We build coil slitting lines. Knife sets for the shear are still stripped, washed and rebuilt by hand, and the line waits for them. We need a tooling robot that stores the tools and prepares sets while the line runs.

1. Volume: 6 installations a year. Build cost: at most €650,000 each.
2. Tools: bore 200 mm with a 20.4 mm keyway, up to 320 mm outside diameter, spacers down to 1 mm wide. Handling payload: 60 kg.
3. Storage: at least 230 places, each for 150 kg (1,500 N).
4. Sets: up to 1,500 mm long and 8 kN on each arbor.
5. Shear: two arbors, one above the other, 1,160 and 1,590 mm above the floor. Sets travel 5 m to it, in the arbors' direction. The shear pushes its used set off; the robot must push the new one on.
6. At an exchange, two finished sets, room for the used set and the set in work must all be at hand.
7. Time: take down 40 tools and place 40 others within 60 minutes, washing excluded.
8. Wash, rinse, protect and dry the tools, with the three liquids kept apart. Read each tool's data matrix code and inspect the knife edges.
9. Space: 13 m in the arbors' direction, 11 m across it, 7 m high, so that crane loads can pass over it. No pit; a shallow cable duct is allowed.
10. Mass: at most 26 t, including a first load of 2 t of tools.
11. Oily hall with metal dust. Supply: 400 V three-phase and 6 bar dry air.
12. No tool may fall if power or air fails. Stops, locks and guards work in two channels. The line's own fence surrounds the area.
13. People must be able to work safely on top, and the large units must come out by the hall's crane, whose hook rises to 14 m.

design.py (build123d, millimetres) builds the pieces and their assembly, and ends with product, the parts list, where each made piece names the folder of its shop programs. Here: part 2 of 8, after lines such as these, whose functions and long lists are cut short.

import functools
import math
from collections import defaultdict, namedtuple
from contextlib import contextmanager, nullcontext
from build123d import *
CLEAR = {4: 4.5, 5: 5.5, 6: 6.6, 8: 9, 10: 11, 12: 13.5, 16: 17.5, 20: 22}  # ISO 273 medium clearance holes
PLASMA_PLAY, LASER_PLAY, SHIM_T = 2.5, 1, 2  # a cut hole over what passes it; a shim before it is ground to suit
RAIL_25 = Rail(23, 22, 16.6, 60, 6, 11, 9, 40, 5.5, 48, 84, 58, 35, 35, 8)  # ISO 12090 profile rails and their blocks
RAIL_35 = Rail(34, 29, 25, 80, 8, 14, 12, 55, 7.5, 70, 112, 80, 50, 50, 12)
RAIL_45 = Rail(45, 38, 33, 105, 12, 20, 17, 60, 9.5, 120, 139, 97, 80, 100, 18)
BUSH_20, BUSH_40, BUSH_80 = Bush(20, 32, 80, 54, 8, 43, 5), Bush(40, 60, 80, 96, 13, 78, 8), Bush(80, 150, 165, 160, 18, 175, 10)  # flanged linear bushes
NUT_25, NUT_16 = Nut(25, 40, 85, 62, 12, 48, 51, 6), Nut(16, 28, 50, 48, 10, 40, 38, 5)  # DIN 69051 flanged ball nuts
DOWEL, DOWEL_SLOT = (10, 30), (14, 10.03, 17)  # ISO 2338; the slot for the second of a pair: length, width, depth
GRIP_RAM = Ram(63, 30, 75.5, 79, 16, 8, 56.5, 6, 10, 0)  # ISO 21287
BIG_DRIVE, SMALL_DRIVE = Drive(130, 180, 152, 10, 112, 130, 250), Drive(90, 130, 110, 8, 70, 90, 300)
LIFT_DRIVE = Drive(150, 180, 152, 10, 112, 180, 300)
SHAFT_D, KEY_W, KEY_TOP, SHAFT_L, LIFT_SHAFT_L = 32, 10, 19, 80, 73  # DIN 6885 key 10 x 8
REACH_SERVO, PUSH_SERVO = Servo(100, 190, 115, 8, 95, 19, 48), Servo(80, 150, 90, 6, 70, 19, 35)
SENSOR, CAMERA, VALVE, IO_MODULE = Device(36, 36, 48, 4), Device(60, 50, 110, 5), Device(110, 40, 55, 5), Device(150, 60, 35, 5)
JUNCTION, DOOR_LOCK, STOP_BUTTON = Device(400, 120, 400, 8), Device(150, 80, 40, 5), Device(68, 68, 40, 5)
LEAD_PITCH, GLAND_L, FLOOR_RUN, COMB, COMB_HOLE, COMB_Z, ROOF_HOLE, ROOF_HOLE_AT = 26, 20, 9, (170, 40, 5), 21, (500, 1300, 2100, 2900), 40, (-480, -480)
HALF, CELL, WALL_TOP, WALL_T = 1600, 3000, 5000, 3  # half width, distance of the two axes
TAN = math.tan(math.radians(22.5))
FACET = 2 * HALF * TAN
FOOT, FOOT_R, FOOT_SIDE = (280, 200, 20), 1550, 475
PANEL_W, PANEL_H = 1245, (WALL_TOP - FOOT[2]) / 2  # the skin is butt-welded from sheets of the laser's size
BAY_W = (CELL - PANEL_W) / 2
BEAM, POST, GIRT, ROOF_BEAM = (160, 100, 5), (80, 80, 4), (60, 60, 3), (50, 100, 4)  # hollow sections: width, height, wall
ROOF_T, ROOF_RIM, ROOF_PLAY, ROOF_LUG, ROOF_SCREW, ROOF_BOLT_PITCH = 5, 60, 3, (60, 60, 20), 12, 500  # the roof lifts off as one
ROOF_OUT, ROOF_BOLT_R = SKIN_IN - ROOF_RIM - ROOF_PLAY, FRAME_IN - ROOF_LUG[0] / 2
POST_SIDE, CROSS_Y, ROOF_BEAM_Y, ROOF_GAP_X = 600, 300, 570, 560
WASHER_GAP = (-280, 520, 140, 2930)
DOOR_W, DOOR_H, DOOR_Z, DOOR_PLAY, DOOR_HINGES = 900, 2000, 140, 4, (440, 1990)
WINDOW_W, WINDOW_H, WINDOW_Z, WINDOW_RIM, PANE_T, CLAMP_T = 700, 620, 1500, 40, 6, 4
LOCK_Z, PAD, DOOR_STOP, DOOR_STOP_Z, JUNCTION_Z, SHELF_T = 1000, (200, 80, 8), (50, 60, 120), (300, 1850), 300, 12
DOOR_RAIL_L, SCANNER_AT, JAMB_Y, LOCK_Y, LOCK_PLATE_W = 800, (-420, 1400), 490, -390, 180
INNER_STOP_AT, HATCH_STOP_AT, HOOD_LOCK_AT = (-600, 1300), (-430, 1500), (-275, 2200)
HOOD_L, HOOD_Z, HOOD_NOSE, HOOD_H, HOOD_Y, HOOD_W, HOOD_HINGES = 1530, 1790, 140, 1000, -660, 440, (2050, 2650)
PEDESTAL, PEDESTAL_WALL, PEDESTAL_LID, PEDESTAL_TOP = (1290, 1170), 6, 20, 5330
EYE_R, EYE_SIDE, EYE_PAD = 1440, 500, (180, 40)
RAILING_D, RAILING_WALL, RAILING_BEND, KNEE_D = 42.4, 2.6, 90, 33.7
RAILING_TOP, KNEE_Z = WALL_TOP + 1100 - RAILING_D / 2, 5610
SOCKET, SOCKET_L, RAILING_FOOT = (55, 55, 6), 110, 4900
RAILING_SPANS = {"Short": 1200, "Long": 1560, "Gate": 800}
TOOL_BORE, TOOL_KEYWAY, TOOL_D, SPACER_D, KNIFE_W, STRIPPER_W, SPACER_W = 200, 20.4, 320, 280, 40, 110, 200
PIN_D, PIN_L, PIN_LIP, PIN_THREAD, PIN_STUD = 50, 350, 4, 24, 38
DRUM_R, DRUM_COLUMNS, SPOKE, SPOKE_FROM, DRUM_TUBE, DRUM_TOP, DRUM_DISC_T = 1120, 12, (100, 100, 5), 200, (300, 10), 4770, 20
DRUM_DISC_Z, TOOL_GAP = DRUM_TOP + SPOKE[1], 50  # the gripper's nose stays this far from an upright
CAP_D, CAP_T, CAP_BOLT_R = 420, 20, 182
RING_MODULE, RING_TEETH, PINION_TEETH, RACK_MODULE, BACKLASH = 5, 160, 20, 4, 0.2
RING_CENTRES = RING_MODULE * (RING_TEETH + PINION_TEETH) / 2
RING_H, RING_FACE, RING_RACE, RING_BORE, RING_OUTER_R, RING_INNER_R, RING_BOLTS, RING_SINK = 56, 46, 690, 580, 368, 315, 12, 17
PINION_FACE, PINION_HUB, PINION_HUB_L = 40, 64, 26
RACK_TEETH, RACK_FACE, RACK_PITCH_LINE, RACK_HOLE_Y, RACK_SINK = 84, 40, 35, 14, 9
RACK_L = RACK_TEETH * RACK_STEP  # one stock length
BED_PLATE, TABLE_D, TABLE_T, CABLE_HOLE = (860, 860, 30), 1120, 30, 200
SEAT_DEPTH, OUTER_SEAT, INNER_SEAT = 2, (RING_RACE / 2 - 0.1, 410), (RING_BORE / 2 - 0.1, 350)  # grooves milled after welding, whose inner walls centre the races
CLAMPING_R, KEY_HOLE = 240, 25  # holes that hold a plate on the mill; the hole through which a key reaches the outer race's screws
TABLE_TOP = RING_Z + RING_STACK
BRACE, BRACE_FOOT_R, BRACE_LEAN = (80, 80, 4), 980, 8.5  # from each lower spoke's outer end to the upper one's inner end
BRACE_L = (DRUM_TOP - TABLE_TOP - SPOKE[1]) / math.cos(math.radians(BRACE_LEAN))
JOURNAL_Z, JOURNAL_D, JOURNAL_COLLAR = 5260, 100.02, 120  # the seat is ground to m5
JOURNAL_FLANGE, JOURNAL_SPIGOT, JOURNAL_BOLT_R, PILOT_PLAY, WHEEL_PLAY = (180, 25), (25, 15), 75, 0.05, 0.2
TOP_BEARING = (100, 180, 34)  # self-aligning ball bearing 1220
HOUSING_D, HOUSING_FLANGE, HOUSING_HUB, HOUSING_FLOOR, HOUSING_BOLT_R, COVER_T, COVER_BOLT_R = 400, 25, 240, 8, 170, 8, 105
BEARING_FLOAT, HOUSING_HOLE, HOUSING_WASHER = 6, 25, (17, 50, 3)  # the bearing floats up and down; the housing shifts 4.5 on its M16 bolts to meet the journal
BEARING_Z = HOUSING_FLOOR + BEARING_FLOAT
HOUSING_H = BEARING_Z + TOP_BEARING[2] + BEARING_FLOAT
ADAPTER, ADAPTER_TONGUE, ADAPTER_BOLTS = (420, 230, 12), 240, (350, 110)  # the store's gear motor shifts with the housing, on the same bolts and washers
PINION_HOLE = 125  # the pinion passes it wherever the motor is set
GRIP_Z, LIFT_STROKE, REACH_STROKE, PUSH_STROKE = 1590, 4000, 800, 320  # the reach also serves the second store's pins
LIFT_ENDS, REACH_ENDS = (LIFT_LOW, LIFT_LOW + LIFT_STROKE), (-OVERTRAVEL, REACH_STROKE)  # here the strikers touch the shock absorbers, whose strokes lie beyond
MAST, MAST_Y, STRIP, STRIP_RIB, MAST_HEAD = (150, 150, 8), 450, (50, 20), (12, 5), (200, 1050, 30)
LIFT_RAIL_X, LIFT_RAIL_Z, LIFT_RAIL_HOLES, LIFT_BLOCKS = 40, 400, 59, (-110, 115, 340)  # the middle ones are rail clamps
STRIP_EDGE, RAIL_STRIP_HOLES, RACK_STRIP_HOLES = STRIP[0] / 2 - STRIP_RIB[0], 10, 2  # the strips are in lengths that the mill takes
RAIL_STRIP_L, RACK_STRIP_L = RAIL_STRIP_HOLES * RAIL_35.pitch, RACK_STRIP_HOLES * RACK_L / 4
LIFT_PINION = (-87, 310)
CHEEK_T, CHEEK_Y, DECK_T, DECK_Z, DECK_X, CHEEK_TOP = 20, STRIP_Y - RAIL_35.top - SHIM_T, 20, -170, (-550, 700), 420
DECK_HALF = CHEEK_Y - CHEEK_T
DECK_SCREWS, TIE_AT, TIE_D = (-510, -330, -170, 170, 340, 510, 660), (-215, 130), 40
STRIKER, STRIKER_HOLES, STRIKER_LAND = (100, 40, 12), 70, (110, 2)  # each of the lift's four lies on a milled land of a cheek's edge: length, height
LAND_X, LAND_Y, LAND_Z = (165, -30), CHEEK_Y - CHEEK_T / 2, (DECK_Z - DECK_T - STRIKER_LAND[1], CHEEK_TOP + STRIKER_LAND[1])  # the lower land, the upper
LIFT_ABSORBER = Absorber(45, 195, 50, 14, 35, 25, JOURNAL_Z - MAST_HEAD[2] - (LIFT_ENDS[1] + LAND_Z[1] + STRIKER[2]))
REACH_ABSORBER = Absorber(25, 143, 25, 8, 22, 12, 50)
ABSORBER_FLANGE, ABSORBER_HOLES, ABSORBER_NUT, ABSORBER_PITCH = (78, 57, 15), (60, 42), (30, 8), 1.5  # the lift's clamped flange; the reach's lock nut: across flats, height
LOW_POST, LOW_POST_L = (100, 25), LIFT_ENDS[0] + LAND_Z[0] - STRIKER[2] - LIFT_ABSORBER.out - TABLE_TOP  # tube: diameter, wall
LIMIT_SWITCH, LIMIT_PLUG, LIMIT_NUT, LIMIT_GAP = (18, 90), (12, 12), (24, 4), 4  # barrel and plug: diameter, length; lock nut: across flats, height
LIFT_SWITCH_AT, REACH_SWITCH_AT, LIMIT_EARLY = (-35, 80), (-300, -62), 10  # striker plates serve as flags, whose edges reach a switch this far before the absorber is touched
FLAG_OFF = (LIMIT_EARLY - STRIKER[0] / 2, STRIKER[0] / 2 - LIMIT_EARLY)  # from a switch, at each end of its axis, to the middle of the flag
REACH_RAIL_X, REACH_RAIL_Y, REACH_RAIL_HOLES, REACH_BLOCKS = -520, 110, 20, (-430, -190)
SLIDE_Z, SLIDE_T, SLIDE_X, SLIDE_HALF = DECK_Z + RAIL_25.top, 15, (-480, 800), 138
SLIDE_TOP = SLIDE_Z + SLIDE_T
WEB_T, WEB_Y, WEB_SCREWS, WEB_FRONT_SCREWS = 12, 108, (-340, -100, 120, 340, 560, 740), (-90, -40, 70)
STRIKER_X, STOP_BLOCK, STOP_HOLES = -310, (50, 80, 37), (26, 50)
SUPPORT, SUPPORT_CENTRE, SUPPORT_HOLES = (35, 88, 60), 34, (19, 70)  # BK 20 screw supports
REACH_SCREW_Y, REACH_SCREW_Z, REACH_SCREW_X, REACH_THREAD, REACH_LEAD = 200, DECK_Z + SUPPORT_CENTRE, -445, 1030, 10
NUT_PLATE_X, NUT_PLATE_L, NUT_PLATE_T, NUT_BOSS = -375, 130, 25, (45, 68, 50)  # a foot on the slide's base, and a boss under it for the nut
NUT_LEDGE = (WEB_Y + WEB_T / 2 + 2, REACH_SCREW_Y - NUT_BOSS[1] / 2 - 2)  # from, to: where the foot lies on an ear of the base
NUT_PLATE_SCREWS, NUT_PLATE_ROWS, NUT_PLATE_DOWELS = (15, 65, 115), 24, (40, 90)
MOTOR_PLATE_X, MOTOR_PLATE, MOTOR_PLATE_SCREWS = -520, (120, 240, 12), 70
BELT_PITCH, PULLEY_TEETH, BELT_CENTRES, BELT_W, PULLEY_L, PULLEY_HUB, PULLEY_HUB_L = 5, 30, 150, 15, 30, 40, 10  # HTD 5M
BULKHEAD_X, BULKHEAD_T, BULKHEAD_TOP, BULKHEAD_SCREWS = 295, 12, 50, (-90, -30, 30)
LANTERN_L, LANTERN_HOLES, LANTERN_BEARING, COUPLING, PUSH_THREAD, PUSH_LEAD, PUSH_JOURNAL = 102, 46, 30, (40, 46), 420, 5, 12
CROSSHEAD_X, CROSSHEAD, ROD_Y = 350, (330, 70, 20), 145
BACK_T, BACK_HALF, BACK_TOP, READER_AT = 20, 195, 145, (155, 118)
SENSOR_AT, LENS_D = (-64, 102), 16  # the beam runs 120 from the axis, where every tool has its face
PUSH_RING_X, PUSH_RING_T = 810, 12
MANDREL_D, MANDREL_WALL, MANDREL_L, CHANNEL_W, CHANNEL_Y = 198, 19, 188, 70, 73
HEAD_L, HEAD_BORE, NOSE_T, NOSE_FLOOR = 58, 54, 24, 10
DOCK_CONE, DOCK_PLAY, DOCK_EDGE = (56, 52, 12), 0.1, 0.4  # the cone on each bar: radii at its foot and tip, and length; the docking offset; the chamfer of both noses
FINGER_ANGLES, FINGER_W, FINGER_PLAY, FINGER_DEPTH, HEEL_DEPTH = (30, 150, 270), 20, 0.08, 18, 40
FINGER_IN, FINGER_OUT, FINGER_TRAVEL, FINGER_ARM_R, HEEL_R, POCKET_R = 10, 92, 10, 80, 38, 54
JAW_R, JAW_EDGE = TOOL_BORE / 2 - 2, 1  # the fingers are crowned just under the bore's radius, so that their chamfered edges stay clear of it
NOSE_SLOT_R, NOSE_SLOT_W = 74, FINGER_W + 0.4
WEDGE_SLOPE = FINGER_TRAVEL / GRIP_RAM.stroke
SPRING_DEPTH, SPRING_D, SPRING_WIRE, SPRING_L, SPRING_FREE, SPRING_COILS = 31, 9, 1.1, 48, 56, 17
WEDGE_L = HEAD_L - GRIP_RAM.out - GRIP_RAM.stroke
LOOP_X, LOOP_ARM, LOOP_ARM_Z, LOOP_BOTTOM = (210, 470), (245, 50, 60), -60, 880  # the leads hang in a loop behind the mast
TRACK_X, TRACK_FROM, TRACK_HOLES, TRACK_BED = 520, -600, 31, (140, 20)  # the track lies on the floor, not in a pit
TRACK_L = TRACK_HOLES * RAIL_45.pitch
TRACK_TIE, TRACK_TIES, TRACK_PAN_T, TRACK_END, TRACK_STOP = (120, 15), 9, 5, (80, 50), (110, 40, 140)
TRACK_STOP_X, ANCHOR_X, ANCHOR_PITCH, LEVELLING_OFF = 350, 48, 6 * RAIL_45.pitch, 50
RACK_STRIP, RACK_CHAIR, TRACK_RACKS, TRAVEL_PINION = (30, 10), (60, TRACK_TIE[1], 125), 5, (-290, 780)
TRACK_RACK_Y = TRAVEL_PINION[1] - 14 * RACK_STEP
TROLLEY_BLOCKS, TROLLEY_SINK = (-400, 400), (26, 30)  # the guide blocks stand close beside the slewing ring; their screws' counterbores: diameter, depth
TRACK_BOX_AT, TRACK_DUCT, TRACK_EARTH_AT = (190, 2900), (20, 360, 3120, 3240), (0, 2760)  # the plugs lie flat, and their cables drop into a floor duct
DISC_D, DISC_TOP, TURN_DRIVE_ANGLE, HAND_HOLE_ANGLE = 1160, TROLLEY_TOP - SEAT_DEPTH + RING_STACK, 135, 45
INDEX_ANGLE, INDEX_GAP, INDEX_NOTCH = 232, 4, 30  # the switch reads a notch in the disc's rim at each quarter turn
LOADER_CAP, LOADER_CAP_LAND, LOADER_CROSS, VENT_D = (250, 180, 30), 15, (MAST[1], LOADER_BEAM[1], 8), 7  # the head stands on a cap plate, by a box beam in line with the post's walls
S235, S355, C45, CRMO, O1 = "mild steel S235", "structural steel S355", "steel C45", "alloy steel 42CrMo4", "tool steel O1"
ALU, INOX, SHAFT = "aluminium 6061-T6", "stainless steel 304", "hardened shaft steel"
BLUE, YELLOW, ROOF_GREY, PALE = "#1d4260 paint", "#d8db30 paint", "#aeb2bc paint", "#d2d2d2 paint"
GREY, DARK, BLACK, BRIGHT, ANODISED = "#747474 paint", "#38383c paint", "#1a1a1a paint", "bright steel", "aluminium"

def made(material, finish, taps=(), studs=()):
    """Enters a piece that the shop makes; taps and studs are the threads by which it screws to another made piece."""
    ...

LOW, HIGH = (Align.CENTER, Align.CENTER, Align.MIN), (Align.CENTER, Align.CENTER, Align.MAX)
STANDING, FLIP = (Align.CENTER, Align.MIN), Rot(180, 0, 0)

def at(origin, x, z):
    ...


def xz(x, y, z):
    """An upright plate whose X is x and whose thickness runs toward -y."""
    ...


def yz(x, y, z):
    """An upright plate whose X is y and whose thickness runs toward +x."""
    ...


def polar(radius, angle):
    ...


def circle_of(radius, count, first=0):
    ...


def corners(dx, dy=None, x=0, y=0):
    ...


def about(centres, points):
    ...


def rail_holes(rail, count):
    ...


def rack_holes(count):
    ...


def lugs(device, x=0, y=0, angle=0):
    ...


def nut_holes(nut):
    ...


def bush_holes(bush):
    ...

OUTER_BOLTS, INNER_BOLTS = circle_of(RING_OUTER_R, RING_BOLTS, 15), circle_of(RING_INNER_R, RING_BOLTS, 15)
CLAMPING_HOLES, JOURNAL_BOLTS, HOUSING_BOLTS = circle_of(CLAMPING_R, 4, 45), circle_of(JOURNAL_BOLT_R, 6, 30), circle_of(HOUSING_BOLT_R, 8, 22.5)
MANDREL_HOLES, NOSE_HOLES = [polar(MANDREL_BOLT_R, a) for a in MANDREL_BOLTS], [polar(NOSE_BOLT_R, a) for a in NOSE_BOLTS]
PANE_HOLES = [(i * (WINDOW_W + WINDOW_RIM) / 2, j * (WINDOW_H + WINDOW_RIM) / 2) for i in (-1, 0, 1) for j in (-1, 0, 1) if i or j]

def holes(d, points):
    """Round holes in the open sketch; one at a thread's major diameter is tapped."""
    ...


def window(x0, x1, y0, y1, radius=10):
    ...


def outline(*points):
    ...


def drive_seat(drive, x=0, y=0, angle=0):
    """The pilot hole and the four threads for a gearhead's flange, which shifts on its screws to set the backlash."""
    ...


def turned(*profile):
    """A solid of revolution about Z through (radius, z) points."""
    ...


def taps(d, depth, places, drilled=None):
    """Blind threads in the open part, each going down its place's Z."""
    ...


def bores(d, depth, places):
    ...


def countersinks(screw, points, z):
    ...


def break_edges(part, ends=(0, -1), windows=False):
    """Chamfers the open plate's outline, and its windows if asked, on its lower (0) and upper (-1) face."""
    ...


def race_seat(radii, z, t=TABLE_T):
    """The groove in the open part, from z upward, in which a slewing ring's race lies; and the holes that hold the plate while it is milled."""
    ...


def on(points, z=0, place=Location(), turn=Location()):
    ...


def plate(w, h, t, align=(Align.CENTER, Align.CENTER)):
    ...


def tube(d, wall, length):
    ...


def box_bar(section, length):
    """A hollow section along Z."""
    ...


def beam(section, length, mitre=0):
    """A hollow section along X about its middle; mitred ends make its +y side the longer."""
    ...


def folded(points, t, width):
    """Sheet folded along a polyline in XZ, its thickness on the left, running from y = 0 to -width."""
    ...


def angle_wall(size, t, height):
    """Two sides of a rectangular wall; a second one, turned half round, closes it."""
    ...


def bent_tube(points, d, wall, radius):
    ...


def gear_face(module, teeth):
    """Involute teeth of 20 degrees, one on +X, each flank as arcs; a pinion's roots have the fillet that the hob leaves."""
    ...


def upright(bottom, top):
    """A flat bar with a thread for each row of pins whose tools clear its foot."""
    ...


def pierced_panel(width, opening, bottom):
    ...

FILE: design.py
@made(S235, BLUE)
def make_upper_washer_panel():
    return pierced_panel(PANEL_W, WASHER_GAP, FOOT[2] + PANEL_H)


@made(S235, BLUE)
def make_door_panel():
    return pierced_panel(BAY_W, ((BAY_W - DOOR_W) / 2, (BAY_W + DOOR_W) / 2, DOOR_Z, DOOR_Z + DOOR_H), FOOT[2])


@made(S235, BLUE)
def make_corner_strip():
    leg = (FACET - PANEL_W) / 2
    return folded([(-leg, 0), (0, 0), polar(leg, 45)], WALL_T, PANEL_H)


@made(S235, BLUE)
def make_door_leaf():
    with BuildPart() as leaf:
        with BuildSketch():
            with Locations((0, DOOR_Z + DOOR_H / 2 - WINDOW_Z)):
                RectangleRounded(DOOR_W - 2 * DOOR_PLAY, DOOR_H - 2 * DOOR_PLAY, 8)
            RectangleRounded(WINDOW_W, WINDOW_H, 20, mode=Mode.SUBTRACT)
        extrude(amount=WALL_T)
        break_edges(leaf, windows=True)
    return leaf.part


def pane_blank(t, hole, opening):
    with BuildPart() as part:
        with BuildSketch():
            RectangleRounded(WINDOW_W + 2 * WINDOW_RIM - 10, WINDOW_H + 2 * WINDOW_RIM - 10, 15)
            if opening:
                RectangleRounded(WINDOW_W, WINDOW_H, 20, mode=Mode.SUBTRACT)
            holes(hole, PANE_HOLES)
        extrude(amount=t)
    return part.part


@made(S235, BLUE)
def make_window_frame():
    return pane_blank(PAD[2], 6, True)


@made("PC", "#6a6a70 plastic")
def make_window_pane():
    return pane_blank(PANE_T, 7, False)


@made(S235, BLUE)
def make_window_clamp():
    """It spreads the screws' load over the pane's rim."""
    return pane_blank(CLAMP_T, 7, True)


@made(S235, BLUE)
def make_door_stop():
    return plate(*DOOR_STOP)


@made(S235, BLUE)
def make_switch_pad():
    with BuildPart() as pad:
        with BuildSketch():
            RectangleRounded(*PAD[:2], 8)
            holes(DOOR_LOCK.screw, lugs(DOOR_LOCK) + lugs(STOP_BUTTON))
        extrude(amount=PAD[2])
    return pad.part


def lock_plate(width, offset):
    """The lock or its armature lies along X, offset from the middle."""
    with BuildPart() as seat:
        with BuildSketch():
            Rectangle(PAD[0], width)
            holes(DOOR_LOCK.screw, lugs(DOOR_LOCK, y=offset))
        extrude(amount=PAD[2])
    return seat.part


LOCK_PLATE_Y, HOOD_MIDDLE = (LOCK_PLATE_W - GIRT[1]) / 2 - JAMB_Y, HOOD_Y + HOOD_W / 2


@made(S235, BLUE)
def make_lock_plate():
    """It stands out from the jamb behind the door, so that the armature shuts flat onto the magnet."""
    return lock_plate(LOCK_PLATE_W, LOCK_PLATE_Y - LOCK_Y)


@made(S235, BLUE)
def make_hood_rail():
    return lock_plate(HOOD_W - 2 * WALL_T, HOOD_MIDDLE - HOOD_LOCK_AT[0])


@made(S235, BLUE)
def make_junction_plate():
    with BuildPart() as pad:
        with BuildSketch():
            RectangleRounded(JUNCTION.length + 80, JUNCTION.width + 10, 8)
            holes(JUNCTION.screw, lugs(JUNCTION))
        extrude(amount=SHELF_T)
    return pad.part


HOOD_LINE = [(0, HOOD_H), (-HOOD_L, HOOD_NOSE), (-HOOD_L, 0)]


@made(S235, BLUE)
def make_hood_side():
    with BuildPart() as side:
        with BuildSketch():
            outline((0, 0), *HOOD_LINE)
        extrude(amount=WALL_T)
        break_edges(side)
    return side.part


@made(S235, BLUE)
def make_hood_top():
    """The nose lies on X, upward from its lower edge at x = HOOD_NOSE; the slope runs back to the wall."""
    rise = HOOD_H - HOOD_NOSE
    return folded([(-rise * (1 - 3 / HOOD_L), HOOD_L - 3), (0, 0), (HOOD_NOSE, 0)], WALL_T, HOOD_W - 2 * WALL_T)


END_BOLTS, SIDE_BOLTS, MIDDLE_BOLTS = [(ROOF_BOLT_PITCH / 2, ROOF_BOLT_R)], [(ROOF_BOLT_R, s * ROOF_BOLT_PITCH / 2) for s in (-1, 1)], [(ROOF_BOLT_R, 0)]
MIDDLE_W = CELL / 2 - ROOF_BEAM_Y


def roof_plate(bolts, *points):
    with BuildPart() as roof:
        with BuildSketch():
            outline(*points)
            holes(CLEAR[ROOF_SCREW], bolts)
        extrude(amount=ROOF_T)
    return roof.part


@made(S235, ROOF_GREY)
def make_roof_end_plate():
    side = ROOF_OUT * TAN
    return roof_plate(END_BOLTS, (0, ROOF_BEAM_Y), (ROOF_OUT, ROOF_BEAM_Y), (ROOF_OUT, side), (side, ROOF_OUT), (0, ROOF_OUT))


@made(S235, ROOF_GREY)
def make_roof_side_plate():
    return roof_plate(SIDE_BOLTS, (ROOF_GAP_X, -ROOF_BEAM_Y), (ROOF_OUT, -ROOF_BEAM_Y), (ROOF_OUT, ROOF_BEAM_Y), (ROOF_GAP_X, ROOF_BEAM_Y))


@made(S235, ROOF_GREY)
def make_roof_middle_plate():
    return roof_plate(MIDDLE_BOLTS, (0, -MIDDLE_W / 2), (ROOF_OUT, -MIDDLE_W / 2), (ROOF_OUT, MIDDLE_W / 2), (0, MIDDLE_W / 2))


@made(S235, BLUE)
def make_pedestal_wall():
    return angle_wall(PEDESTAL, PEDESTAL_WALL, PEDESTAL_TOP - PEDESTAL_LID - WALL_TOP)


def pedestal_lid(driven):
    with BuildPart() as lid:
        with BuildSketch():
            RectangleRounded(*PEDESTAL, 2.5 * PEDESTAL_WALL)
            holes(JOURNAL_COLLAR + 20, [(0, 0)])
            holes(16, HOUSING_BOLTS)
            if driven:
                holes(PINION_HOLE, [(0, -RING_CENTRES)])
                holes(16, corners(*ADAPTER_BOLTS, y=-RING_CENTRES))
                holes(ROOF_HOLE, [ROOF_HOLE_AT])
        extrude(amount=PEDESTAL_LID)
        break_edges(lid, [-1])
    return lid.part


@made(S235, ROOF_GREY)
def make_mast_pedestal_lid():
    return pedestal_lid(False)


@made(S235, ROOF_GREY)
def make_store_pedestal_lid():
    return pedestal_lid(True)


@made(S235, YELLOW)
def make_drive_adapter():
    """Its tongue is pushed against the bearing housing's turned rim, which gives the centre distance; the motor then shifts on its screws to set the backlash."""
    with BuildPart() as adapter:
        with BuildSketch():
            RectangleRounded(*ADAPTER[:2], 20)
            Rectangle(ADAPTER_TONGUE, RING_CENTRES - HOUSING_HUB / 2, align=STANDING)
            holes(HOUSING_D, [(0, RING_CENTRES)])
            holes(BIG_DRIVE.pilot + LASER_PLAY, [(0, 0)])
            holes(BIG_DRIVE.screw, corners(BIG_DRIVE.holes))
            holes(HOUSING_HOLE, corners(*ADAPTER_BOLTS))
        extrude(amount=ADAPTER[2])
    return adapter.part


@made(S355, BLUE)
def make_bearing_housing():
    seat, flange, hub = TOP_BEARING[1] / 2, HOUSING_D / 2, HOUSING_HUB / 2
    with BuildPart() as housing:
        add(turned((seat - 10, 0), (flange - 1, 0), (flange, 1), (flange, HOUSING_FLANGE - 1), (flange - 1, HOUSING_FLANGE), (hub, HOUSING_FLANGE), (hub, HOUSING_H - 1), (hub - 1, HOUSING_H),
                   (seat + 1, HOUSING_H), (seat, HOUSING_H - 1), (seat, HOUSING_FLOOR), (seat - 10, HOUSING_FLOOR)))
        bores(HOUSING_HOLE, HOUSING_FLANGE, on(HOUSING_BOLTS, HOUSING_FLANGE))
        taps(8, 16, on(circle_of(COVER_BOLT_R, 4, 45), HOUSING_H))
    return housing.part


@made(S235, "zinc steel")
def make_bearing_cover():
    with BuildPart() as cover:
        with BuildSketch():
            Circle(HOUSING_HUB / 2)
            holes(CLEAR[8], circle_of(COVER_BOLT_R, 4, 45))
        extrude(amount=COVER_T)
    return cover.part


@made(S235, BLUE)
def make_eye_pad():
    return tube(EYE_PAD[0], (EYE_PAD[0] - 24) / 2, EYE_PAD[1])


# ================================================================ railing
def hoop_path(span, height):
    return [(-span / 2, 0, 0), (-span / 2, 0, height), (span / 2, 0, height), (span / 2, 0, 0)]


def railing_hoop(kind):
    """Like the post, it is left open at its lower ends, where it drains."""
    return bent_tube(hoop_path(RAILING_SPANS[kind], RAILING_TOP - RAILING_FOOT), RAILING_D, RAILING_WALL, RAILING_BEND)


def knee_rail(kind):
    """It runs from the axis of one post to that of the next, and is notched to fit both."""
    length = RAILING_SPANS[kind] / 2
    with BuildPart() as rail:
        add(tube(KNEE_D, RAILING_WALL, length))
        with BuildSketch(Plane.XZ):
            with Locations((0, 0), (0, length)):
                Circle(RAILING_D / 2)
        extrude(amount=KNEE_D, both=True, mode=Mode.SUBTRACT)
    return rail.part


@made(S235, YELLOW)
def make_short_hoop():
    return railing_hoop("Short")


@made(S235, YELLOW)
def make_long_hoop():
    return railing_hoop("Long")


@made(S235, YELLOW)
def make_gate_hoop():
    return railing_hoop("Gate")


@made(S235, YELLOW)
def make_short_knee_rail():
    return knee_rail("Short")


@made(S235, YELLOW)
def make_long_knee_rail():
    return knee_rail("Long")


@made(S235, YELLOW)
def make_gate_knee_rail():
    return knee_rail("Gate")


@made(S235, YELLOW)
def make_railing_post():
    return tube(RAILING_D, RAILING_WALL, RAILING_TOP - RAILING_D / 2 - RAILING_FOOT)


@made(S235, YELLOW)
def make_railing_socket():
    return box_bar(SOCKET, SOCKET_L)


# ================================================================ second store
def ring_disc(d, drive_angle=None, notches=()):
    """The disc that is bolted to a slewing ring's inner race; as it turns, its key hole passes over each screw of the outer race."""
    with BuildPart() as disc:
        with BuildSketch():
            Circle(d / 2)
            holes(CABLE_HOLE, [(0, 0)])
            holes(KEY_HOLE, [polar(RING_OUTER_R, HAND_HOLE_ANGLE)])
            holes(CLEAR[16], INNER_BOLTS)
            if drive_angle is not None:
                drive_seat(BIG_DRIVE, *polar(RING_CENTRES, drive_angle), drive_angle)
            if notches:
                holes(INDEX_NOTCH, notches)
        extrude(amount=TABLE_T)
        race_seat(INNER_SEAT, 0)
    return disc.part


@made(S355, YELLOW)
def make_drum_foot():
    return ring_disc(TABLE_D)


@made(S355, YELLOW)
def make_drum_tube():
    return tube(*DRUM_TUBE, DRUM_DISC_Z - TABLE_TOP)


@made(S355, YELLOW)
def make_drum_neck():
    return tube(*DRUM_TUBE, JOURNAL_Z - CAP_T - DRUM_DISC_Z - DRUM_DISC_T)


@made(S355, YELLOW)
def make_drum_spoke():
    return beam(SPOKE, DRUM_R - SPOKE_FROM)


@made(S355, DARK, taps=[PIN_THREAD])
def make_drum_upright():
    return upright(TABLE_TOP + SPOKE[1], DRUM_TOP)


@made(S355, YELLOW)
def make_drum_brace():
    """It hangs an upright's load from the top of the drum's tube. It runs along X from its foot, and both ends are sawn parallel, to lie flat on the spokes."""
    w, h, wall = BRACE
    lean = w * math.tan(math.radians(BRACE_LEAN))
    with BuildPart() as brace:
        with Locations((BRACE_L / 2, 0, 0)):
            add(beam(BRACE, BRACE_L + 2 * lean))
        with BuildSketch():
            outline((-lean, -w), (BRACE_L - lean, -w), (BRACE_L + lean, w), (lean, w))
        extrude(amount=h, both=True, mode=Mode.INTERSECT)
        bores(VENT_D, wall, [Pos(BRACE_L / 2, 0, h / 2)])
    return brace.part


@made(S355, YELLOW)
def make_drum_top():
    return tube(TABLE_D, (TABLE_D - CABLE_HOLE) / 2, DRUM_DISC_T)


def journal_seat():
    """In the open sketch: the spigot's hole, reamed after welding on the axis of the ring's seat, and the flange's threads."""
    holes(JOURNAL_SPIGOT[0], [(0, 0)])
    holes(12, JOURNAL_BOLTS)


@made(S355, YELLOW)
def make_drum_cap():
    with BuildPart() as cap:
        with BuildSketch():
            Circle(CAP_D / 2)
            holes(CLEAR[12], circle_of(CAP_BOLT_R, 8))
            journal_seat()
        extrude(amount=CAP_T)
    return cap.part


@made(CRMO, "blackened steel")
def make_drum_wheel():
    with BuildPart() as wheel:
        with BuildSketch():
            add(gear_face(RING_MODULE, RING_TEETH))
            holes(JOURNAL_FLANGE[0], [(0, 0)])  # the journal's flange centres it
            holes(12, circle_of(CAP_BOLT_R, 8))
            holes(110, circle_of(290, 8, 22.5))
        extrude(amount=PINION_FACE)
    return wheel.part


@made(S355, BRIGHT)
def make_journal():
    shoulder, (flange_d, flange_t), (spigot_d, spigot_l) = PEDESTAL_TOP + BEARING_Z - JOURNAL_Z, JOURNAL_FLANGE, JOURNAL_SPIGOT
    r, collar, flange, spigot, top = JOURNAL_D / 2, JOURNAL_COLLAR / 2, (flange_d - WHEEL_PLAY) / 2, (spigot_d - PILOT_PLAY) / 2, shoulder + TOP_BEARING[2]
    with BuildPart() as journal:
        add(turned((0, -spigot_l), (spigot - 1, -spigot_l), (spigot, 1 - spigot_l), (spigot, 0), (flange - 1, 0), (flange, 1), (flange, flange_t - 1), (flange - 1, flange_t), (collar, flange_t),
                   (collar, shoulder - 4), (collar - 4, shoulder), (r, shoulder), (r, top - 1), (r - 1, top), (0, top)))
        bores(CLEAR[12], flange_t, on(JOURNAL_BOLTS, flange_t))
    return journal.part


def pinion(module):
    """Teeth from z = 0, then a hub with a keyway and a set screw over the key."""
    top = PINION_FACE + PINION_HUB_L
    with BuildPart() as gear:
        with BuildSketch():
            add(gear_face(module, PINION_TEETH))
        extrude(amount=PINION_FACE)
        add(turned((0, PINION_FACE), (PINION_HUB / 2, PINION_FACE), (PINION_HUB / 2, top - 1), (PINION_HUB / 2 - 1, top), (0, top)))
        add(turned((0, 0), (SHAFT_D / 2 + 0.6, 0), (SHAFT_D / 2, 0.6), (SHAFT_D / 2, top - 0.6), (SHAFT_D / 2 + 0.6, top), (0, top)), mode=Mode.SUBTRACT)
        Box(KEY_TOP + 0.3, KEY_W, top, align=(Align.MIN, Align.CENTER, Align.MIN), mode=Mode.SUBTRACT)
        bores(8, PINION_HUB / 2 - SHAFT_D / 2, [yz(PINION_HUB / 2, 0, PINION_FACE + PINION_HUB_L / 2)])
    return gear.part


@made(CRMO, "blackened steel")
def make_ring_pinion():
    return pinion(RING_MODULE)


@made(CRMO, "blackened steel")
def make_rack_pinion():
    return pinion(RACK_MODULE)


# ================================================================ handler: mast
LOW_ABSORBERS, HIGH_ABSORBERS = [[(x, s * LAND_Y) for s in (-1, 1)] for x in LAND_X]
STRIKER_BOLTS = circle_of(STRIKER_HOLES / 2, 2)
LIFT_FLAGS = [at((LIFT_SWITCH_AT[0], MAST[1] / 2, LIFT_SWITCH_AT[1] + end + off - TABLE_TOP), (0, 0, 1), (0, 1, 0)) for end, off in zip(LIFT_ENDS, FLAG_OFF)]  # on a column


@made(S355, YELLOW)
def make_turntable():
    return ring_disc(TABLE_D, 180)


@made(S355, YELLOW)
def make_mast_column():
    """One column carries the limit switch's two flags; on the other their threads vent the hollow."""
    with BuildPart() as column:
        add(box_bar(MAST, JOURNAL_Z - MAST_HEAD[2] - TABLE_TOP))
        bores(8, MAST[2], [place for flag in LIFT_FLAGS for place in on(STRIKER_BOLTS, 0, flag)])
    return column.part


def mast_strip(length, screw, inset, along):
    """The seat is milled after welding, in line with the others; the rib that is left beside it is the reference edge."""
    with BuildPart() as strip:
        Box(*STRIP, length)
        with Locations((STRIP_EDGE + STRIP_RIB[0] / 2, -(STRIP[1] + STRIP_RIB[1]) / 2, 0)):
            Box(*STRIP_RIB, length)
        bores(screw, STRIP[1], [xz(STRIP_EDGE - inset, -STRIP[1] / 2, z - length / 2) for z in along])
    return strip.part


@made(S355, YELLOW)
def make_rail_strip():
    return mast_strip(RAIL_STRIP_L, RAIL_35.screw, RAIL_35.width / 2, rail_holes(RAIL_35, RAIL_STRIP_HOLES))


@made(S355, YELLOW)
def make_rack_seat_strip():
    return mast_strip(RACK_STRIP_L, 8, RACK_HOLE_Y, rack_holes(1)[:RACK_STRIP_HOLES])


@made(S355, YELLOW)
def make_mast_head():
    with BuildPart() as head:
        with BuildSketch():
            Rectangle(*MAST_HEAD[:2])
            journal_seat()
            holes(LIFT_ABSORBER.body + PLASMA_PLAY, HIGH_ABSORBERS)
            holes(8, about(HIGH_ABSORBERS, corners(*ABSORBER_HOLES)))
        extrude(amount=MAST_HEAD[2])
    return head.part


COMB_HOLES = [((k - 2.5) * LEAD_PITCH, COMB[1] / 2) for k in range(6)]


@made(S235, YELLOW)
def make_cable_comb():
    """The mast's leads are threaded through it."""
    with BuildPart() as comb:
        with BuildSketch():
            Rectangle(*COMB[:2], align=STANDING)
            holes(COMB_HOLE, COMB_HOLES)
        extrude(amount=COMB[2])
    return comb.part


@made(S235, YELLOW)
def make_low_buffer_post():
    """A shock absorber's tail lies in its bore, and the flange bears on its end."""
    with BuildPart() as post:
        add(tube(*LOW_POST, LOW_POST_L))
        taps(8, 18, on(corners(*ABSORBER_HOLES), LOW_POST_L))
    return post.part


# ================================================================ handler: carriage
LIFT_BLOCK_HOLES = about([(LIFT_RAIL_X, z) for z in LIFT_BLOCKS], corners(RAIL_35.across, RAIL_35.along))
CHEEK_HOLES = [(x, DECK_Z - DECK_T / 2) for x in DECK_SCREWS]

STOP_X = [STRIKER_X + end + s * (sum(STOP_BLOCK[:2]) / 2 + REACH_ABSORBER.out) for end, s in zip(REACH_ENDS, (-1, 1))]
STOP_BOLTS, ABSORBER_SEAT = about([(x, 0) for x in STOP_X], corners(*STOP_HOLES)), yz(STOP_BLOCK[0] / 2, 0, STOP_BLOCK[2] / 2)
REACH_FLAGS = about([REACH_SWITCH_AT], [(end + off, 0) for end, off in zip(REACH_ENDS, FLAG_OFF)])
SUPPORT_X = (REACH_SCREW_X - SUPPORT[0] / 2, REACH_SCREW_X + REACH_THREAD + SUPPORT[0] / 2 + 0.2)  # the front bearing floats
SUPPORT_BOLTS = about([(x, REACH_SCREW_Y) for x in SUPPORT_X], corners(*SUPPORT_HOLES))
LOOP_ARM_BOLTS = [(s * 12 - LOOP_X[1], LOOP_ARM_Z - 38) for s in (-1, 1)]
LOOP_ARM_HOLES = [(MAST_Y - CHEEK_Y + u, -LOOP_ARM[1] / 2) for u, _ in COMB_HOLES]
MOTOR_PLATE_BOLTS = [(MOTOR_PLATE_X + MOTOR_PLATE[2] / 2, REACH_SCREW_Y + s * MOTOR_PLATE_SCREWS / 2) for s in (-1, 1)]


def striker_seats(y):
    """The lower and the upper land of a cheek whose middle plane lies at y."""
    return [at((x, y, z), (1, 0, 0), (0, 0, s)) for x, z, s in zip(LAND_X, LAND_Z, (-1, 1))]


def cheek(driven):
    bottom = DECK_Z - DECK_T
    with BuildPart() as side:
        with BuildSketch():
            outline((DECK_X[0], bottom), (DECK_X[1], bottom), (DECK_X[1], bottom + 60), (100, 130), (100, CHEEK_TOP), (-200, CHEEK_TOP), (-250, 130), (DECK_X[0], bottom + 80))
            with Locations(*zip(LAND_X, (bottom, CHEEK_TOP))):
                Rectangle(STRIKER_LAND[0], 2 * STRIKER_LAND[1])
            window(-280, -30, -120, 40, 30)
            window(130, 330, -120, -10, 30)
            holes(CLEAR[8], LIFT_BLOCK_HOLES + CHEEK_HOLES)
            holes(CLEAR[12], [TIE_AT])
            if driven:
                drive_seat(LIFT_DRIVE, *LIFT_PINION)
            else:
                holes(150, [LIFT_PINION])
                holes(8, LOOP_ARM_BOLTS)
                holes(LIMIT_SWITCH[0], [LIFT_SWITCH_AT])
        extrude(amount=CHEEK_T)
        taps(8, 18, [place for seat in striker_seats(-CHEEK_T / 2) for place in on(STRIKER_BOLTS, 0, Rot(-90, 0, 0) * seat)])
    return side.part


@made(ALU, ANODISED)
def make_drive_cheek():
    return cheek(True)


@made(ALU, ANODISED)
def make_plain_cheek():
    return cheek(False)


@made(S235, "blackened steel")
def make_striker_plate():
    """Four meet the lift's shock absorbers; four are flags, which keep a limit switch open through an absorber's whole stroke."""
    with BuildPart() as striker:
        Box(*STRIKER, align=LOW)
        countersinks(8, STRIKER_BOLTS, STRIKER[2])
    return striker.part


def shim(w, h, screw, points):
    with BuildPart() as sheet:
        with BuildSketch():
            Rectangle(w, h)
            holes(CLEAR[screw], points)
        extrude(amount=SHIM_T)
    return sheet.part


@made(INOX, "stainless steel")
def make_block_shim():
    """It takes up what the welded mast is off in width."""
    return shim(RAIL_35.block_w, RAIL_35.steel_l, RAIL_35.screw, corners(RAIL_35.across, RAIL_35.along))


@made(INOX, "stainless steel")
def make_belt_shim():
    """It lies under the motor plate and sets the belt's tension."""
    return shim(MOTOR_PLATE[2] + 8, MOTOR_PLATE[0], 6, [(0, s * MOTOR_PLATE_SCREWS / 2) for s in (-1, 1)])


@made(S235, YELLOW)
def make_loop_arm():
    """It carries the moving end of the leads' loop."""
    length, width, leg = LOOP_ARM
    with BuildPart() as arm:
        add(folded([(0, leg), (0, 0), (length, 0)], COMB[2], width))
        bores(COMB_HOLE, COMB[2], on(LOOP_ARM_HOLES, COMB[2]))
        bores(CLEAR[8], COMB[2], [yz(COMB[2], x + LOOP_X[1] - width / 2, LOOP_ARM_Z - z) for x, z in LOOP_ARM_BOLTS])
    return arm.part


@made(ALU, ANODISED)
def make_carriage_deck():
    with BuildPart() as deck:
        with BuildSketch():
            with Locations((sum(DECK_X) / 2, 0)):
                Rectangle(DECK_X[1] - DECK_X[0], 2 * DECK_HALF)
            for x in (-300, 110):
                window(x, x + 370, -70, 70, 30)
                window(x, x + 370, 150, 240, 30)
                window(x, x + 370, -240, -150, 30)
            holes(RAIL_25.screw, [(REACH_RAIL_X + x, s * REACH_RAIL_Y) for x in rail_holes(RAIL_25, REACH_RAIL_HOLES) for s in (-1, 1)])
            holes(8, SUPPORT_BOLTS + about(REACH_FLAGS, STRIKER_BOLTS))
            holes(CLEAR[8], STOP_BOLTS)
            holes(CLEAR[6], MOTOR_PLATE_BOLTS)
        extrude(amount=DECK_T)
        taps(8, 18, [at((x, s * DECK_HALF, DECK_T / 2), (1, 0, 0), (0, s, 0)) for x in DECK_SCREWS for s in (-1, 1)])
    return deck.part


def tapped_rod(d, length, screw, both=True):
    with BuildPart() as rod:
        Cylinder(d / 2, length, align=LOW)
        taps(screw, 2.5 * screw, [Pos(0, 0, length), FLIP][:1 + both])
    return rod.part


@made(ALU, ANODISED)
def make_carriage_tie():
    return tapped_rod(TIE_D, 2 * DECK_HALF, 12)


@made(S235, "blackened steel")
def make_stop_block():
    """Two on the deck hold the reach's shock absorbers, M25 x 1.5; a third, set crosswise under the slide, strikes them with its plain ends."""
    with BuildPart() as block:
        Box(*STOP_BLOCK, align=LOW)
        taps(8, 18, on(corners(*STOP_HOLES), turn=FLIP))
        bores(REACH_ABSORBER.body, STOP_BLOCK[0], [ABSORBER_SEAT])
    return block.part


@made(ALU, ANODISED)
def make_motor_plate():
    low = SUPPORT_CENTRE - SHIM_T
    with BuildPart() as bracket:
        with BuildSketch():
            Rectangle(*MOTOR_PLATE[:2], align=STANDING)
            holes(30, [(0, low)])
            holes(REACH_SERVO.pilot + LASER_PLAY, [(0, low + BELT_CENTRES)])
            holes(REACH_SERVO.screw, about([(0, low + BELT_CENTRES)], circle_of(REACH_SERVO.circle / 2, 4, 45)))
        extrude(amount=MOTOR_PLATE[2])
        taps(6, 14, [xz(s * MOTOR_PLATE_SCREWS / 2, 0, MOTOR_PLATE[2] / 2) for s in (-1, 1)])
    return bracket.part


# ================================================================ handler: reach slide
REACH_BLOCK_HOLES = about([(x, s * REACH_RAIL_Y) for x in REACH_BLOCKS for s in (-1, 1)], corners(RAIL_25.along))
WEB_BOLTS = [(x, s * WEB_Y) for x in WEB_SCREWS for s in (-1, 1)]
BACK_BOLTS = [(s * WEB_Y, z) for z in WEB_FRONT_SCREWS for s in (-1, 1)]
ROD_AT = [(-ROD_Y, 0), (ROD_Y, 0)]
VALVE_AT, IO_AT = (-60, 50), (-60, -40)
SLIDE_STOP_BOLTS = corners(*STOP_HOLES[::-1], STRIKER_X)
BACK_X = SLIDE_X[1] - BACK_T
NUT_PLATE_BOLTS = [(NUT_PLATE_X + x, (sum(NUT_LEDGE) + s * NUT_PLATE_ROWS) / 2) for x in NUT_PLATE_SCREWS for s in (-1, 1)]
NUT_PLATE_PINS = [(NUT_PLATE_X + x, sum(NUT_LEDGE) / 2) for x in NUT_PLATE_DOWELS]


@made(ALU, ANODISED)
def make_slide_base():
    with BuildPart() as base:
        with BuildSketch():
            with Locations((sum(SLIDE_X) / 2, 0)):
                RectangleRounded(SLIDE_X[1] - SLIDE_X[0], 2 * SLIDE_HALF, 6)
            with Locations((NUT_PLATE_X + NUT_PLATE_L / 2, 0)):
                RectangleRounded(NUT_PLATE_L, NUT_LEDGE[1], 6, align=STANDING)
            window(420, 720, -60, 60, 30)
            holes(8, NUT_PLATE_BOLTS)
            holes(DOWEL[0], NUT_PLATE_PINS)
            holes(CLEAR[6], REACH_BLOCK_HOLES + WEB_BOLTS)
            holes(CLEAR[8], SLIDE_STOP_BOLTS)
            holes(LIMIT_SWITCH[0], [REACH_SWITCH_AT])
            holes(VALVE.screw, lugs(VALVE, *VALVE_AT) + lugs(IO_MODULE, *IO_AT))
        extrude(amount=SLIDE_T)
    return base.part


@made(ALU, ANODISED)
def make_slide_web():
    with BuildPart() as web:
        with BuildSketch():
            outline((SLIDE_X[0] + 10, SLIDE_TOP), (BACK_X, SLIDE_TOP), (BACK_X, 90), (-100, 90), (SLIDE_X[0] + 10, -60))
            window(CROSSHEAD_X - 15, CROSSHEAD_X + CROSSHEAD[2] + PUSH_STROKE + 15, -39, 39)
            holes(100, [(x, -10) for x in (-60, 80, 220)])
            holes(CLEAR[6], [(BULKHEAD_X + BULKHEAD_T / 2, z) for z in BULKHEAD_SCREWS])
        extrude(amount=WEB_T)
        taps(6, 13, [xz(x, SLIDE_TOP, WEB_T / 2) for x in WEB_SCREWS] + [yz(BACK_X, z, WEB_T / 2) for z in WEB_FRONT_SCREWS])
    return web.part


@made(ALU, ANODISED)
def make_nut_plate():
    """A dowel takes the screw's thrust into the slide's base, level with the screw, and a second one in a slot keeps it square; the bore and threads are those of a DIN 69051 nut 25 x 10."""
    length, width, height = NUT_BOSS
    rear, front, outer = NUT_PLATE_X, NUT_PLATE_X + NUT_PLATE_L, REACH_SCREW_Y + width / 2
    seat = at((rear, REACH_SCREW_Y, REACH_SCREW_Z), (0, -1, 0), (-1, 0, 0))
    with BuildPart() as bracket:
        with BuildSketch(Plane.XY.offset(SLIDE_TOP)):
            outline((rear, NUT_LEDGE[0]), (front, NUT_LEDGE[0]), (front, NUT_LEDGE[1]), (rear + length, outer), (rear, outer))
            holes(CLEAR[8], NUT_PLATE_BOLTS)
            holes(DOWEL[0], NUT_PLATE_PINS[:1])
        extrude(amount=NUT_PLATE_T)
        with BuildSketch(Plane.XY.offset(SLIDE_TOP)):
            with Locations(NUT_PLATE_PINS[1]):
                SlotOverall(*DOWEL_SLOT[:2])
        extrude(amount=DOWEL_SLOT[2], mode=Mode.SUBTRACT)
        with Locations((rear + length / 2, REACH_SCREW_Y, SLIDE_TOP)):
            Box(length, width, height, align=HIGH)
        bores(NUT_25.body, length, [seat])
        taps(NUT_25.bolt, 15, on(nut_holes(NUT_25), 0, seat))
    return bracket.part


@made(ALU, ANODISED)
def make_bulkhead():
    half = WEB_Y - WEB_T / 2
    with BuildPart() as wall:
        with BuildSketch():
            outline((-half, SLIDE_TOP), (half, SLIDE_TOP), (half, BULKHEAD_TOP), (-half, BULKHEAD_TOP))
            holes(26, [(0, 0)])
            holes(50, [(0, -72)])  # hoses and leads
            holes(CLEAR[5], corners(LANTERN_HOLES))
        extrude(amount=BULKHEAD_T)
        taps(6, 15, [at((s * half, z, BULKHEAD_T / 2), (0, 1, 0), (s, 0, 0)) for z in BULKHEAD_SCREWS for s in (-1, 1)])
    return wall.part


@made(ALU, ANODISED)
def make_back_plate():
    with BuildPart() as back:
        with BuildSketch():
            outline((-SLIDE_HALF, SLIDE_TOP + 2), (SLIDE_HALF, SLIDE_TOP + 2), (BACK_HALF, -30), (BACK_HALF, BACK_TOP), (-BACK_HALF, BACK_TOP), (-BACK_HALF, -30))
            holes(CHANNEL_W + 4, [(0, CHANNEL_Y)])  # the storage pin passes
            holes(44, [(0, -50)])
            holes(BUSH_20.bore + 2, ROD_AT)
            holes(BUSH_20.screw, about(ROD_AT, bush_holes(BUSH_20)))
            holes(CLEAR[8], MANDREL_HOLES)
            holes(CLEAR[6], BACK_BOLTS)
            holes(LENS_D + 2, [SENSOR_AT])
            holes(SENSOR.screw, lugs(SENSOR, *SENSOR_AT) + lugs(SENSOR, *READER_AT))
        extrude(amount=BACK_T)
    return back.part


# ================================================================ handler: gripper; Z is the gripper's axis, Y is up
@made(S355, "blackened steel")
def make_crosshead():
    with BuildPart() as bar:
        with BuildSketch():
            Rectangle(*CROSSHEAD[:2])
            holes(NUT_16.body, [(0, 0)])
            holes(NUT_16.bolt, nut_holes(NUT_16))
            holes(CLEAR[8], ROD_AT)
        extrude(amount=CROSSHEAD[2])
    return bar.part


@made(SHAFT, "ground steel")
def make_push_rod():
    return tapped_rod(BUSH_20.bore, PUSH_RING_X - CROSSHEAD_X - CROSSHEAD[2], 8)


@made(CRMO, "blackened steel")
def make_push_ring():
    with BuildPart() as ring:
        add(tube(TOOL_D, (TOOL_D - TOOL_BORE) / 2 - 3, PUSH_RING_T))
        bores(CHANNEL_W + 4, PUSH_RING_T, [Pos(0, CHANNEL_Y, PUSH_RING_T)])  # the storage pin's lip and the bar's key pass
        bores(LENS_D - 2, PUSH_RING_T, on([SENSOR_AT], PUSH_RING_T))  # the sensor's beam passes
        countersinks(8, ROD_AT, PUSH_RING_T)
    return ring.part


@made(CRMO, "chrome")
def make_mandrel():
    """The tools ride on it; the storage pin lies in the slot along its top."""
    outer, inner = MANDREL_D / 2, MANDREL_D / 2 - MANDREL_WALL
    with BuildPart() as mandrel:
        add(turned((inner, 0), (outer - 0.5, 0), (outer, 0.5), (outer, MANDREL_L - 0.5), (outer - 0.5, MANDREL_L), (inner, MANDREL_L)))
        Box(CHANNEL_W, MANDREL_D, MANDREL_L, align=(Align.CENTER, Align.MIN, Align.MIN), mode=Mode.SUBTRACT)
        taps(8, 18, on(MANDREL_HOLES, turn=FLIP))
        taps(6, 15, on(MANDREL_HOLES, MANDREL_L))
    return mandrel.part


def channel():
    with Locations((0, CHANNEL_Y + MANDREL_D / 2)):
        SlotCenterToCenter(MANDREL_D, CHANNEL_W, rotation=90, mode=Mode.SUBTRACT)


@made(CRMO, "chrome")
def make_finger_head():
    """The front face lies on z = 0, with a guide slot, a heel pocket and a spring hole for each finger."""
    r, width = MANDREL_D / 2, FINGER_W + FINGER_PLAY
    with BuildPart() as head:
        with BuildSketch():
            Circle(r)
            channel()
            holes(HEAD_BORE, [(0, 0)])
        extrude(amount=-HEAD_L)
        countersinks(6, MANDREL_HOLES, 0)
        taps(6, 13, on(NOSE_HOLES))
        for reach, depth in ((r, FINGER_DEPTH), (POCKET_R, HEEL_DEPTH)):
            with BuildSketch():
                for angle in FINGER_ANGLES:
                    with Locations(polar(reach / 2, angle)):
                        SlotCenterToCenter(reach, width, rotation=angle)
            extrude(amount=-depth - FINGER_PLAY, mode=Mode.SUBTRACT)
        taps(12, 18, [Rot(0, 0, a) * yz(r, 0, -SPRING_DEPTH) for a in FINGER_ANGLES], r - POCKET_R)
        taps(GRIP_RAM.screw, 12, on(corners(GRIP_RAM.holes), -HEAD_L, turn=FLIP))
    return head.part


@made(CRMO, "chrome")
def make_gripper_nose():
    """Its cup takes the cone of a turnstile bar and the two faces meet, so that a 1 mm spacer finds no gap to drop into; the fingers reach through its slots."""
    r, (foot, tip, length) = MANDREL_D / 2, DOCK_CONE
    floor = foot - (foot - tip) * (NOSE_T - NOSE_FLOOR) / length
    with BuildPart() as nose:
        add(turned((11, 0), (r, 0), (r, NOSE_T - DOCK_EDGE), (r - DOCK_EDGE, NOSE_T), (foot + DOCK_PLAY, NOSE_T), (floor + DOCK_PLAY, NOSE_FLOOR), (11, NOSE_FLOOR)))
        with BuildSketch():
            Circle(r + 1)
            channel()
            for angle in FINGER_ANGLES:
                with Locations(polar(NOSE_SLOT_R + r / 2, angle)):
                    SlotCenterToCenter(r, NOSE_SLOT_W, rotation=angle, mode=Mode.SUBTRACT)
        extrude(amount=NOSE_T, mode=Mode.INTERSECT)
        countersinks(6, NOSE_HOLES, NOSE_T)
    return nose.part


def finger_side(land):
    """A finger's outline: X is radial and Y forward; the slope runs on the wedge, and the spring bears on the heel."""
    front = NOSE_T - 0.1
    with BuildSketch() as side:
        outline((FINGER_IN, 0), (FINGER_ARM_R, 0), (FINGER_ARM_R, front), (land, front), (land, -FINGER_DEPTH), (HEEL_R, -FINGER_DEPTH),
                (HEEL_R, -HEEL_DEPTH), (FINGER_IN + WEDGE_SLOPE * HEEL_DEPTH, -HEEL_DEPTH))
        fillet([side.vertices().sort_by_distance(p)[0] for p in ((HEEL_R, -FINGER_DEPTH), (FINGER_ARM_R, 0))], 5.5)
    return side.sketch


@made(O1, "ground steel")
def make_finger():
    """It grips with one broad, rounded land, which ends in the nose's face: so it takes the last tool, however thin, and not the next."""
    side = finger_side(FINGER_OUT + 1)
    with BuildPart() as finger:
        extrude(side, amount=FINGER_W)
        with Locations((FINGER_OUT - JAW_R, 0, FINGER_W / 2)):
            Cylinder(JAW_R, 2 * HEAD_L, rotation=(90, 0, 0), mode=Mode.INTERSECT)
        chamfer(finger.faces().sort_by(Axis.X)[-1].edges().filter_by(Axis.Y), JAW_EDGE)
    return finger.part


@made(O1, "ground steel")
def make_wedge():
    tip = FINGER_IN + FINGER_TRAVEL
    heel = tip + WEDGE_SLOPE * 15
    return turned((CLEAR[10] / 2, 0), (heel - 1, 0), (heel, 1), (heel, WEDGE_L - 15), (tip, WEDGE_L), (CLEAR[10] / 2, WEDGE_L))


@made("spring steel", "blackened steel")
def make_finger_spring():
    return tube(SPRING_D, SPRING_WIRE, SPRING_L)


# ================================================================ turnstile: track and trolley
TRACK_GAP = 2 * TRACK_X - TRACK_BED[0]
TIE_Y = [TRACK_FROM + (k + 0.5) * 2 * TRACK_L / TRACK_TIES for k in range(TRACK_TIES)]
RACK_SEATS = [RACK_CHAIR[0] / 2, *[k * RACK_L / 4 for k in range(1, 4 * TRACK_RACKS)], TRACK_RACKS * RACK_L - RACK_CHAIR[0] / 2]  # at both ends, and between each two screws
CHAIR_Y = [TRACK_RACK_Y + y for y in RACK_SEATS if all(abs(TRACK_RACK_Y + y - tie) > TRACK_TIE[0] for tie in TIE_Y)]
TROLLEY_BOLTS = about([(s * TRACK_X, y) for y in TROLLEY_BLOCKS for s in (-1, 1)], corners(RAIL_45.across, RAIL_45.along))


def drilled_flat(section, length, screw, places):
    """A flat bar along Z with holes through its thickness."""
    with BuildPart() as bar:
        add(plate(*section, length))
        bores(screw, section[1], [xz(0, -section[1] / 2, z) for z in places])
    return bar.part


@made(S355, BLUE)
def make_track_bed():
    """Jack screws in its M16 holes level it while it is grouted, and then come out."""
    anchors = [(s * ANCHOR_X, (k - 2) * ANCHOR_PITCH) for k in range(5) for s in (-1, 1)]
    with BuildPart() as bed:
        add(drilled_flat(TRACK_BED, TRACK_L, RAIL_45.screw, rail_holes(RAIL_45, TRACK_HOLES)))
        with Locations(xz(0, 0, TRACK_L / 2)):  # M12 floor anchors, flush under the blocks
            countersinks(12, anchors, TRACK_BED[1] / 2)
            bores(16, TRACK_BED[1], on(about(anchors, [(0, LEVELLING_OFF)]), TRACK_BED[1] / 2))
    return bed.part


@made(S235, DARK)
def make_track_pan():
    return plate(TRACK_GAP, 2 * TRACK_L / 3, TRACK_PAN_T)


@made(S235, DARK)
def make_duct_pan():
    """The middle pan, with the mouth of the floor duct."""
    with BuildPart() as pan:
        with BuildSketch():
            Rectangle(TRACK_GAP, 2 * TRACK_L / 3)
            window(*TRACK_DUCT[:2], *(y - TRACK_FROM - TRACK_L for y in TRACK_DUCT[2:]), 30)
        extrude(amount=TRACK_PAN_T)
    return pan.part


@made(S235, BLUE)
def make_track_tie():
    return plate(*TRACK_TIE, TRACK_GAP)


@made(S235, BLUE)
def make_rack_chair():
    """Where there is no tie, it holds the rack's strip to the bed against the teeth's thrust."""
    return plate(*RACK_CHAIR)


@made(S235, DARK)
def make_track_end():
    return plate(*TRACK_END, 2 * TRACK_X + TRACK_BED[0] + 160)
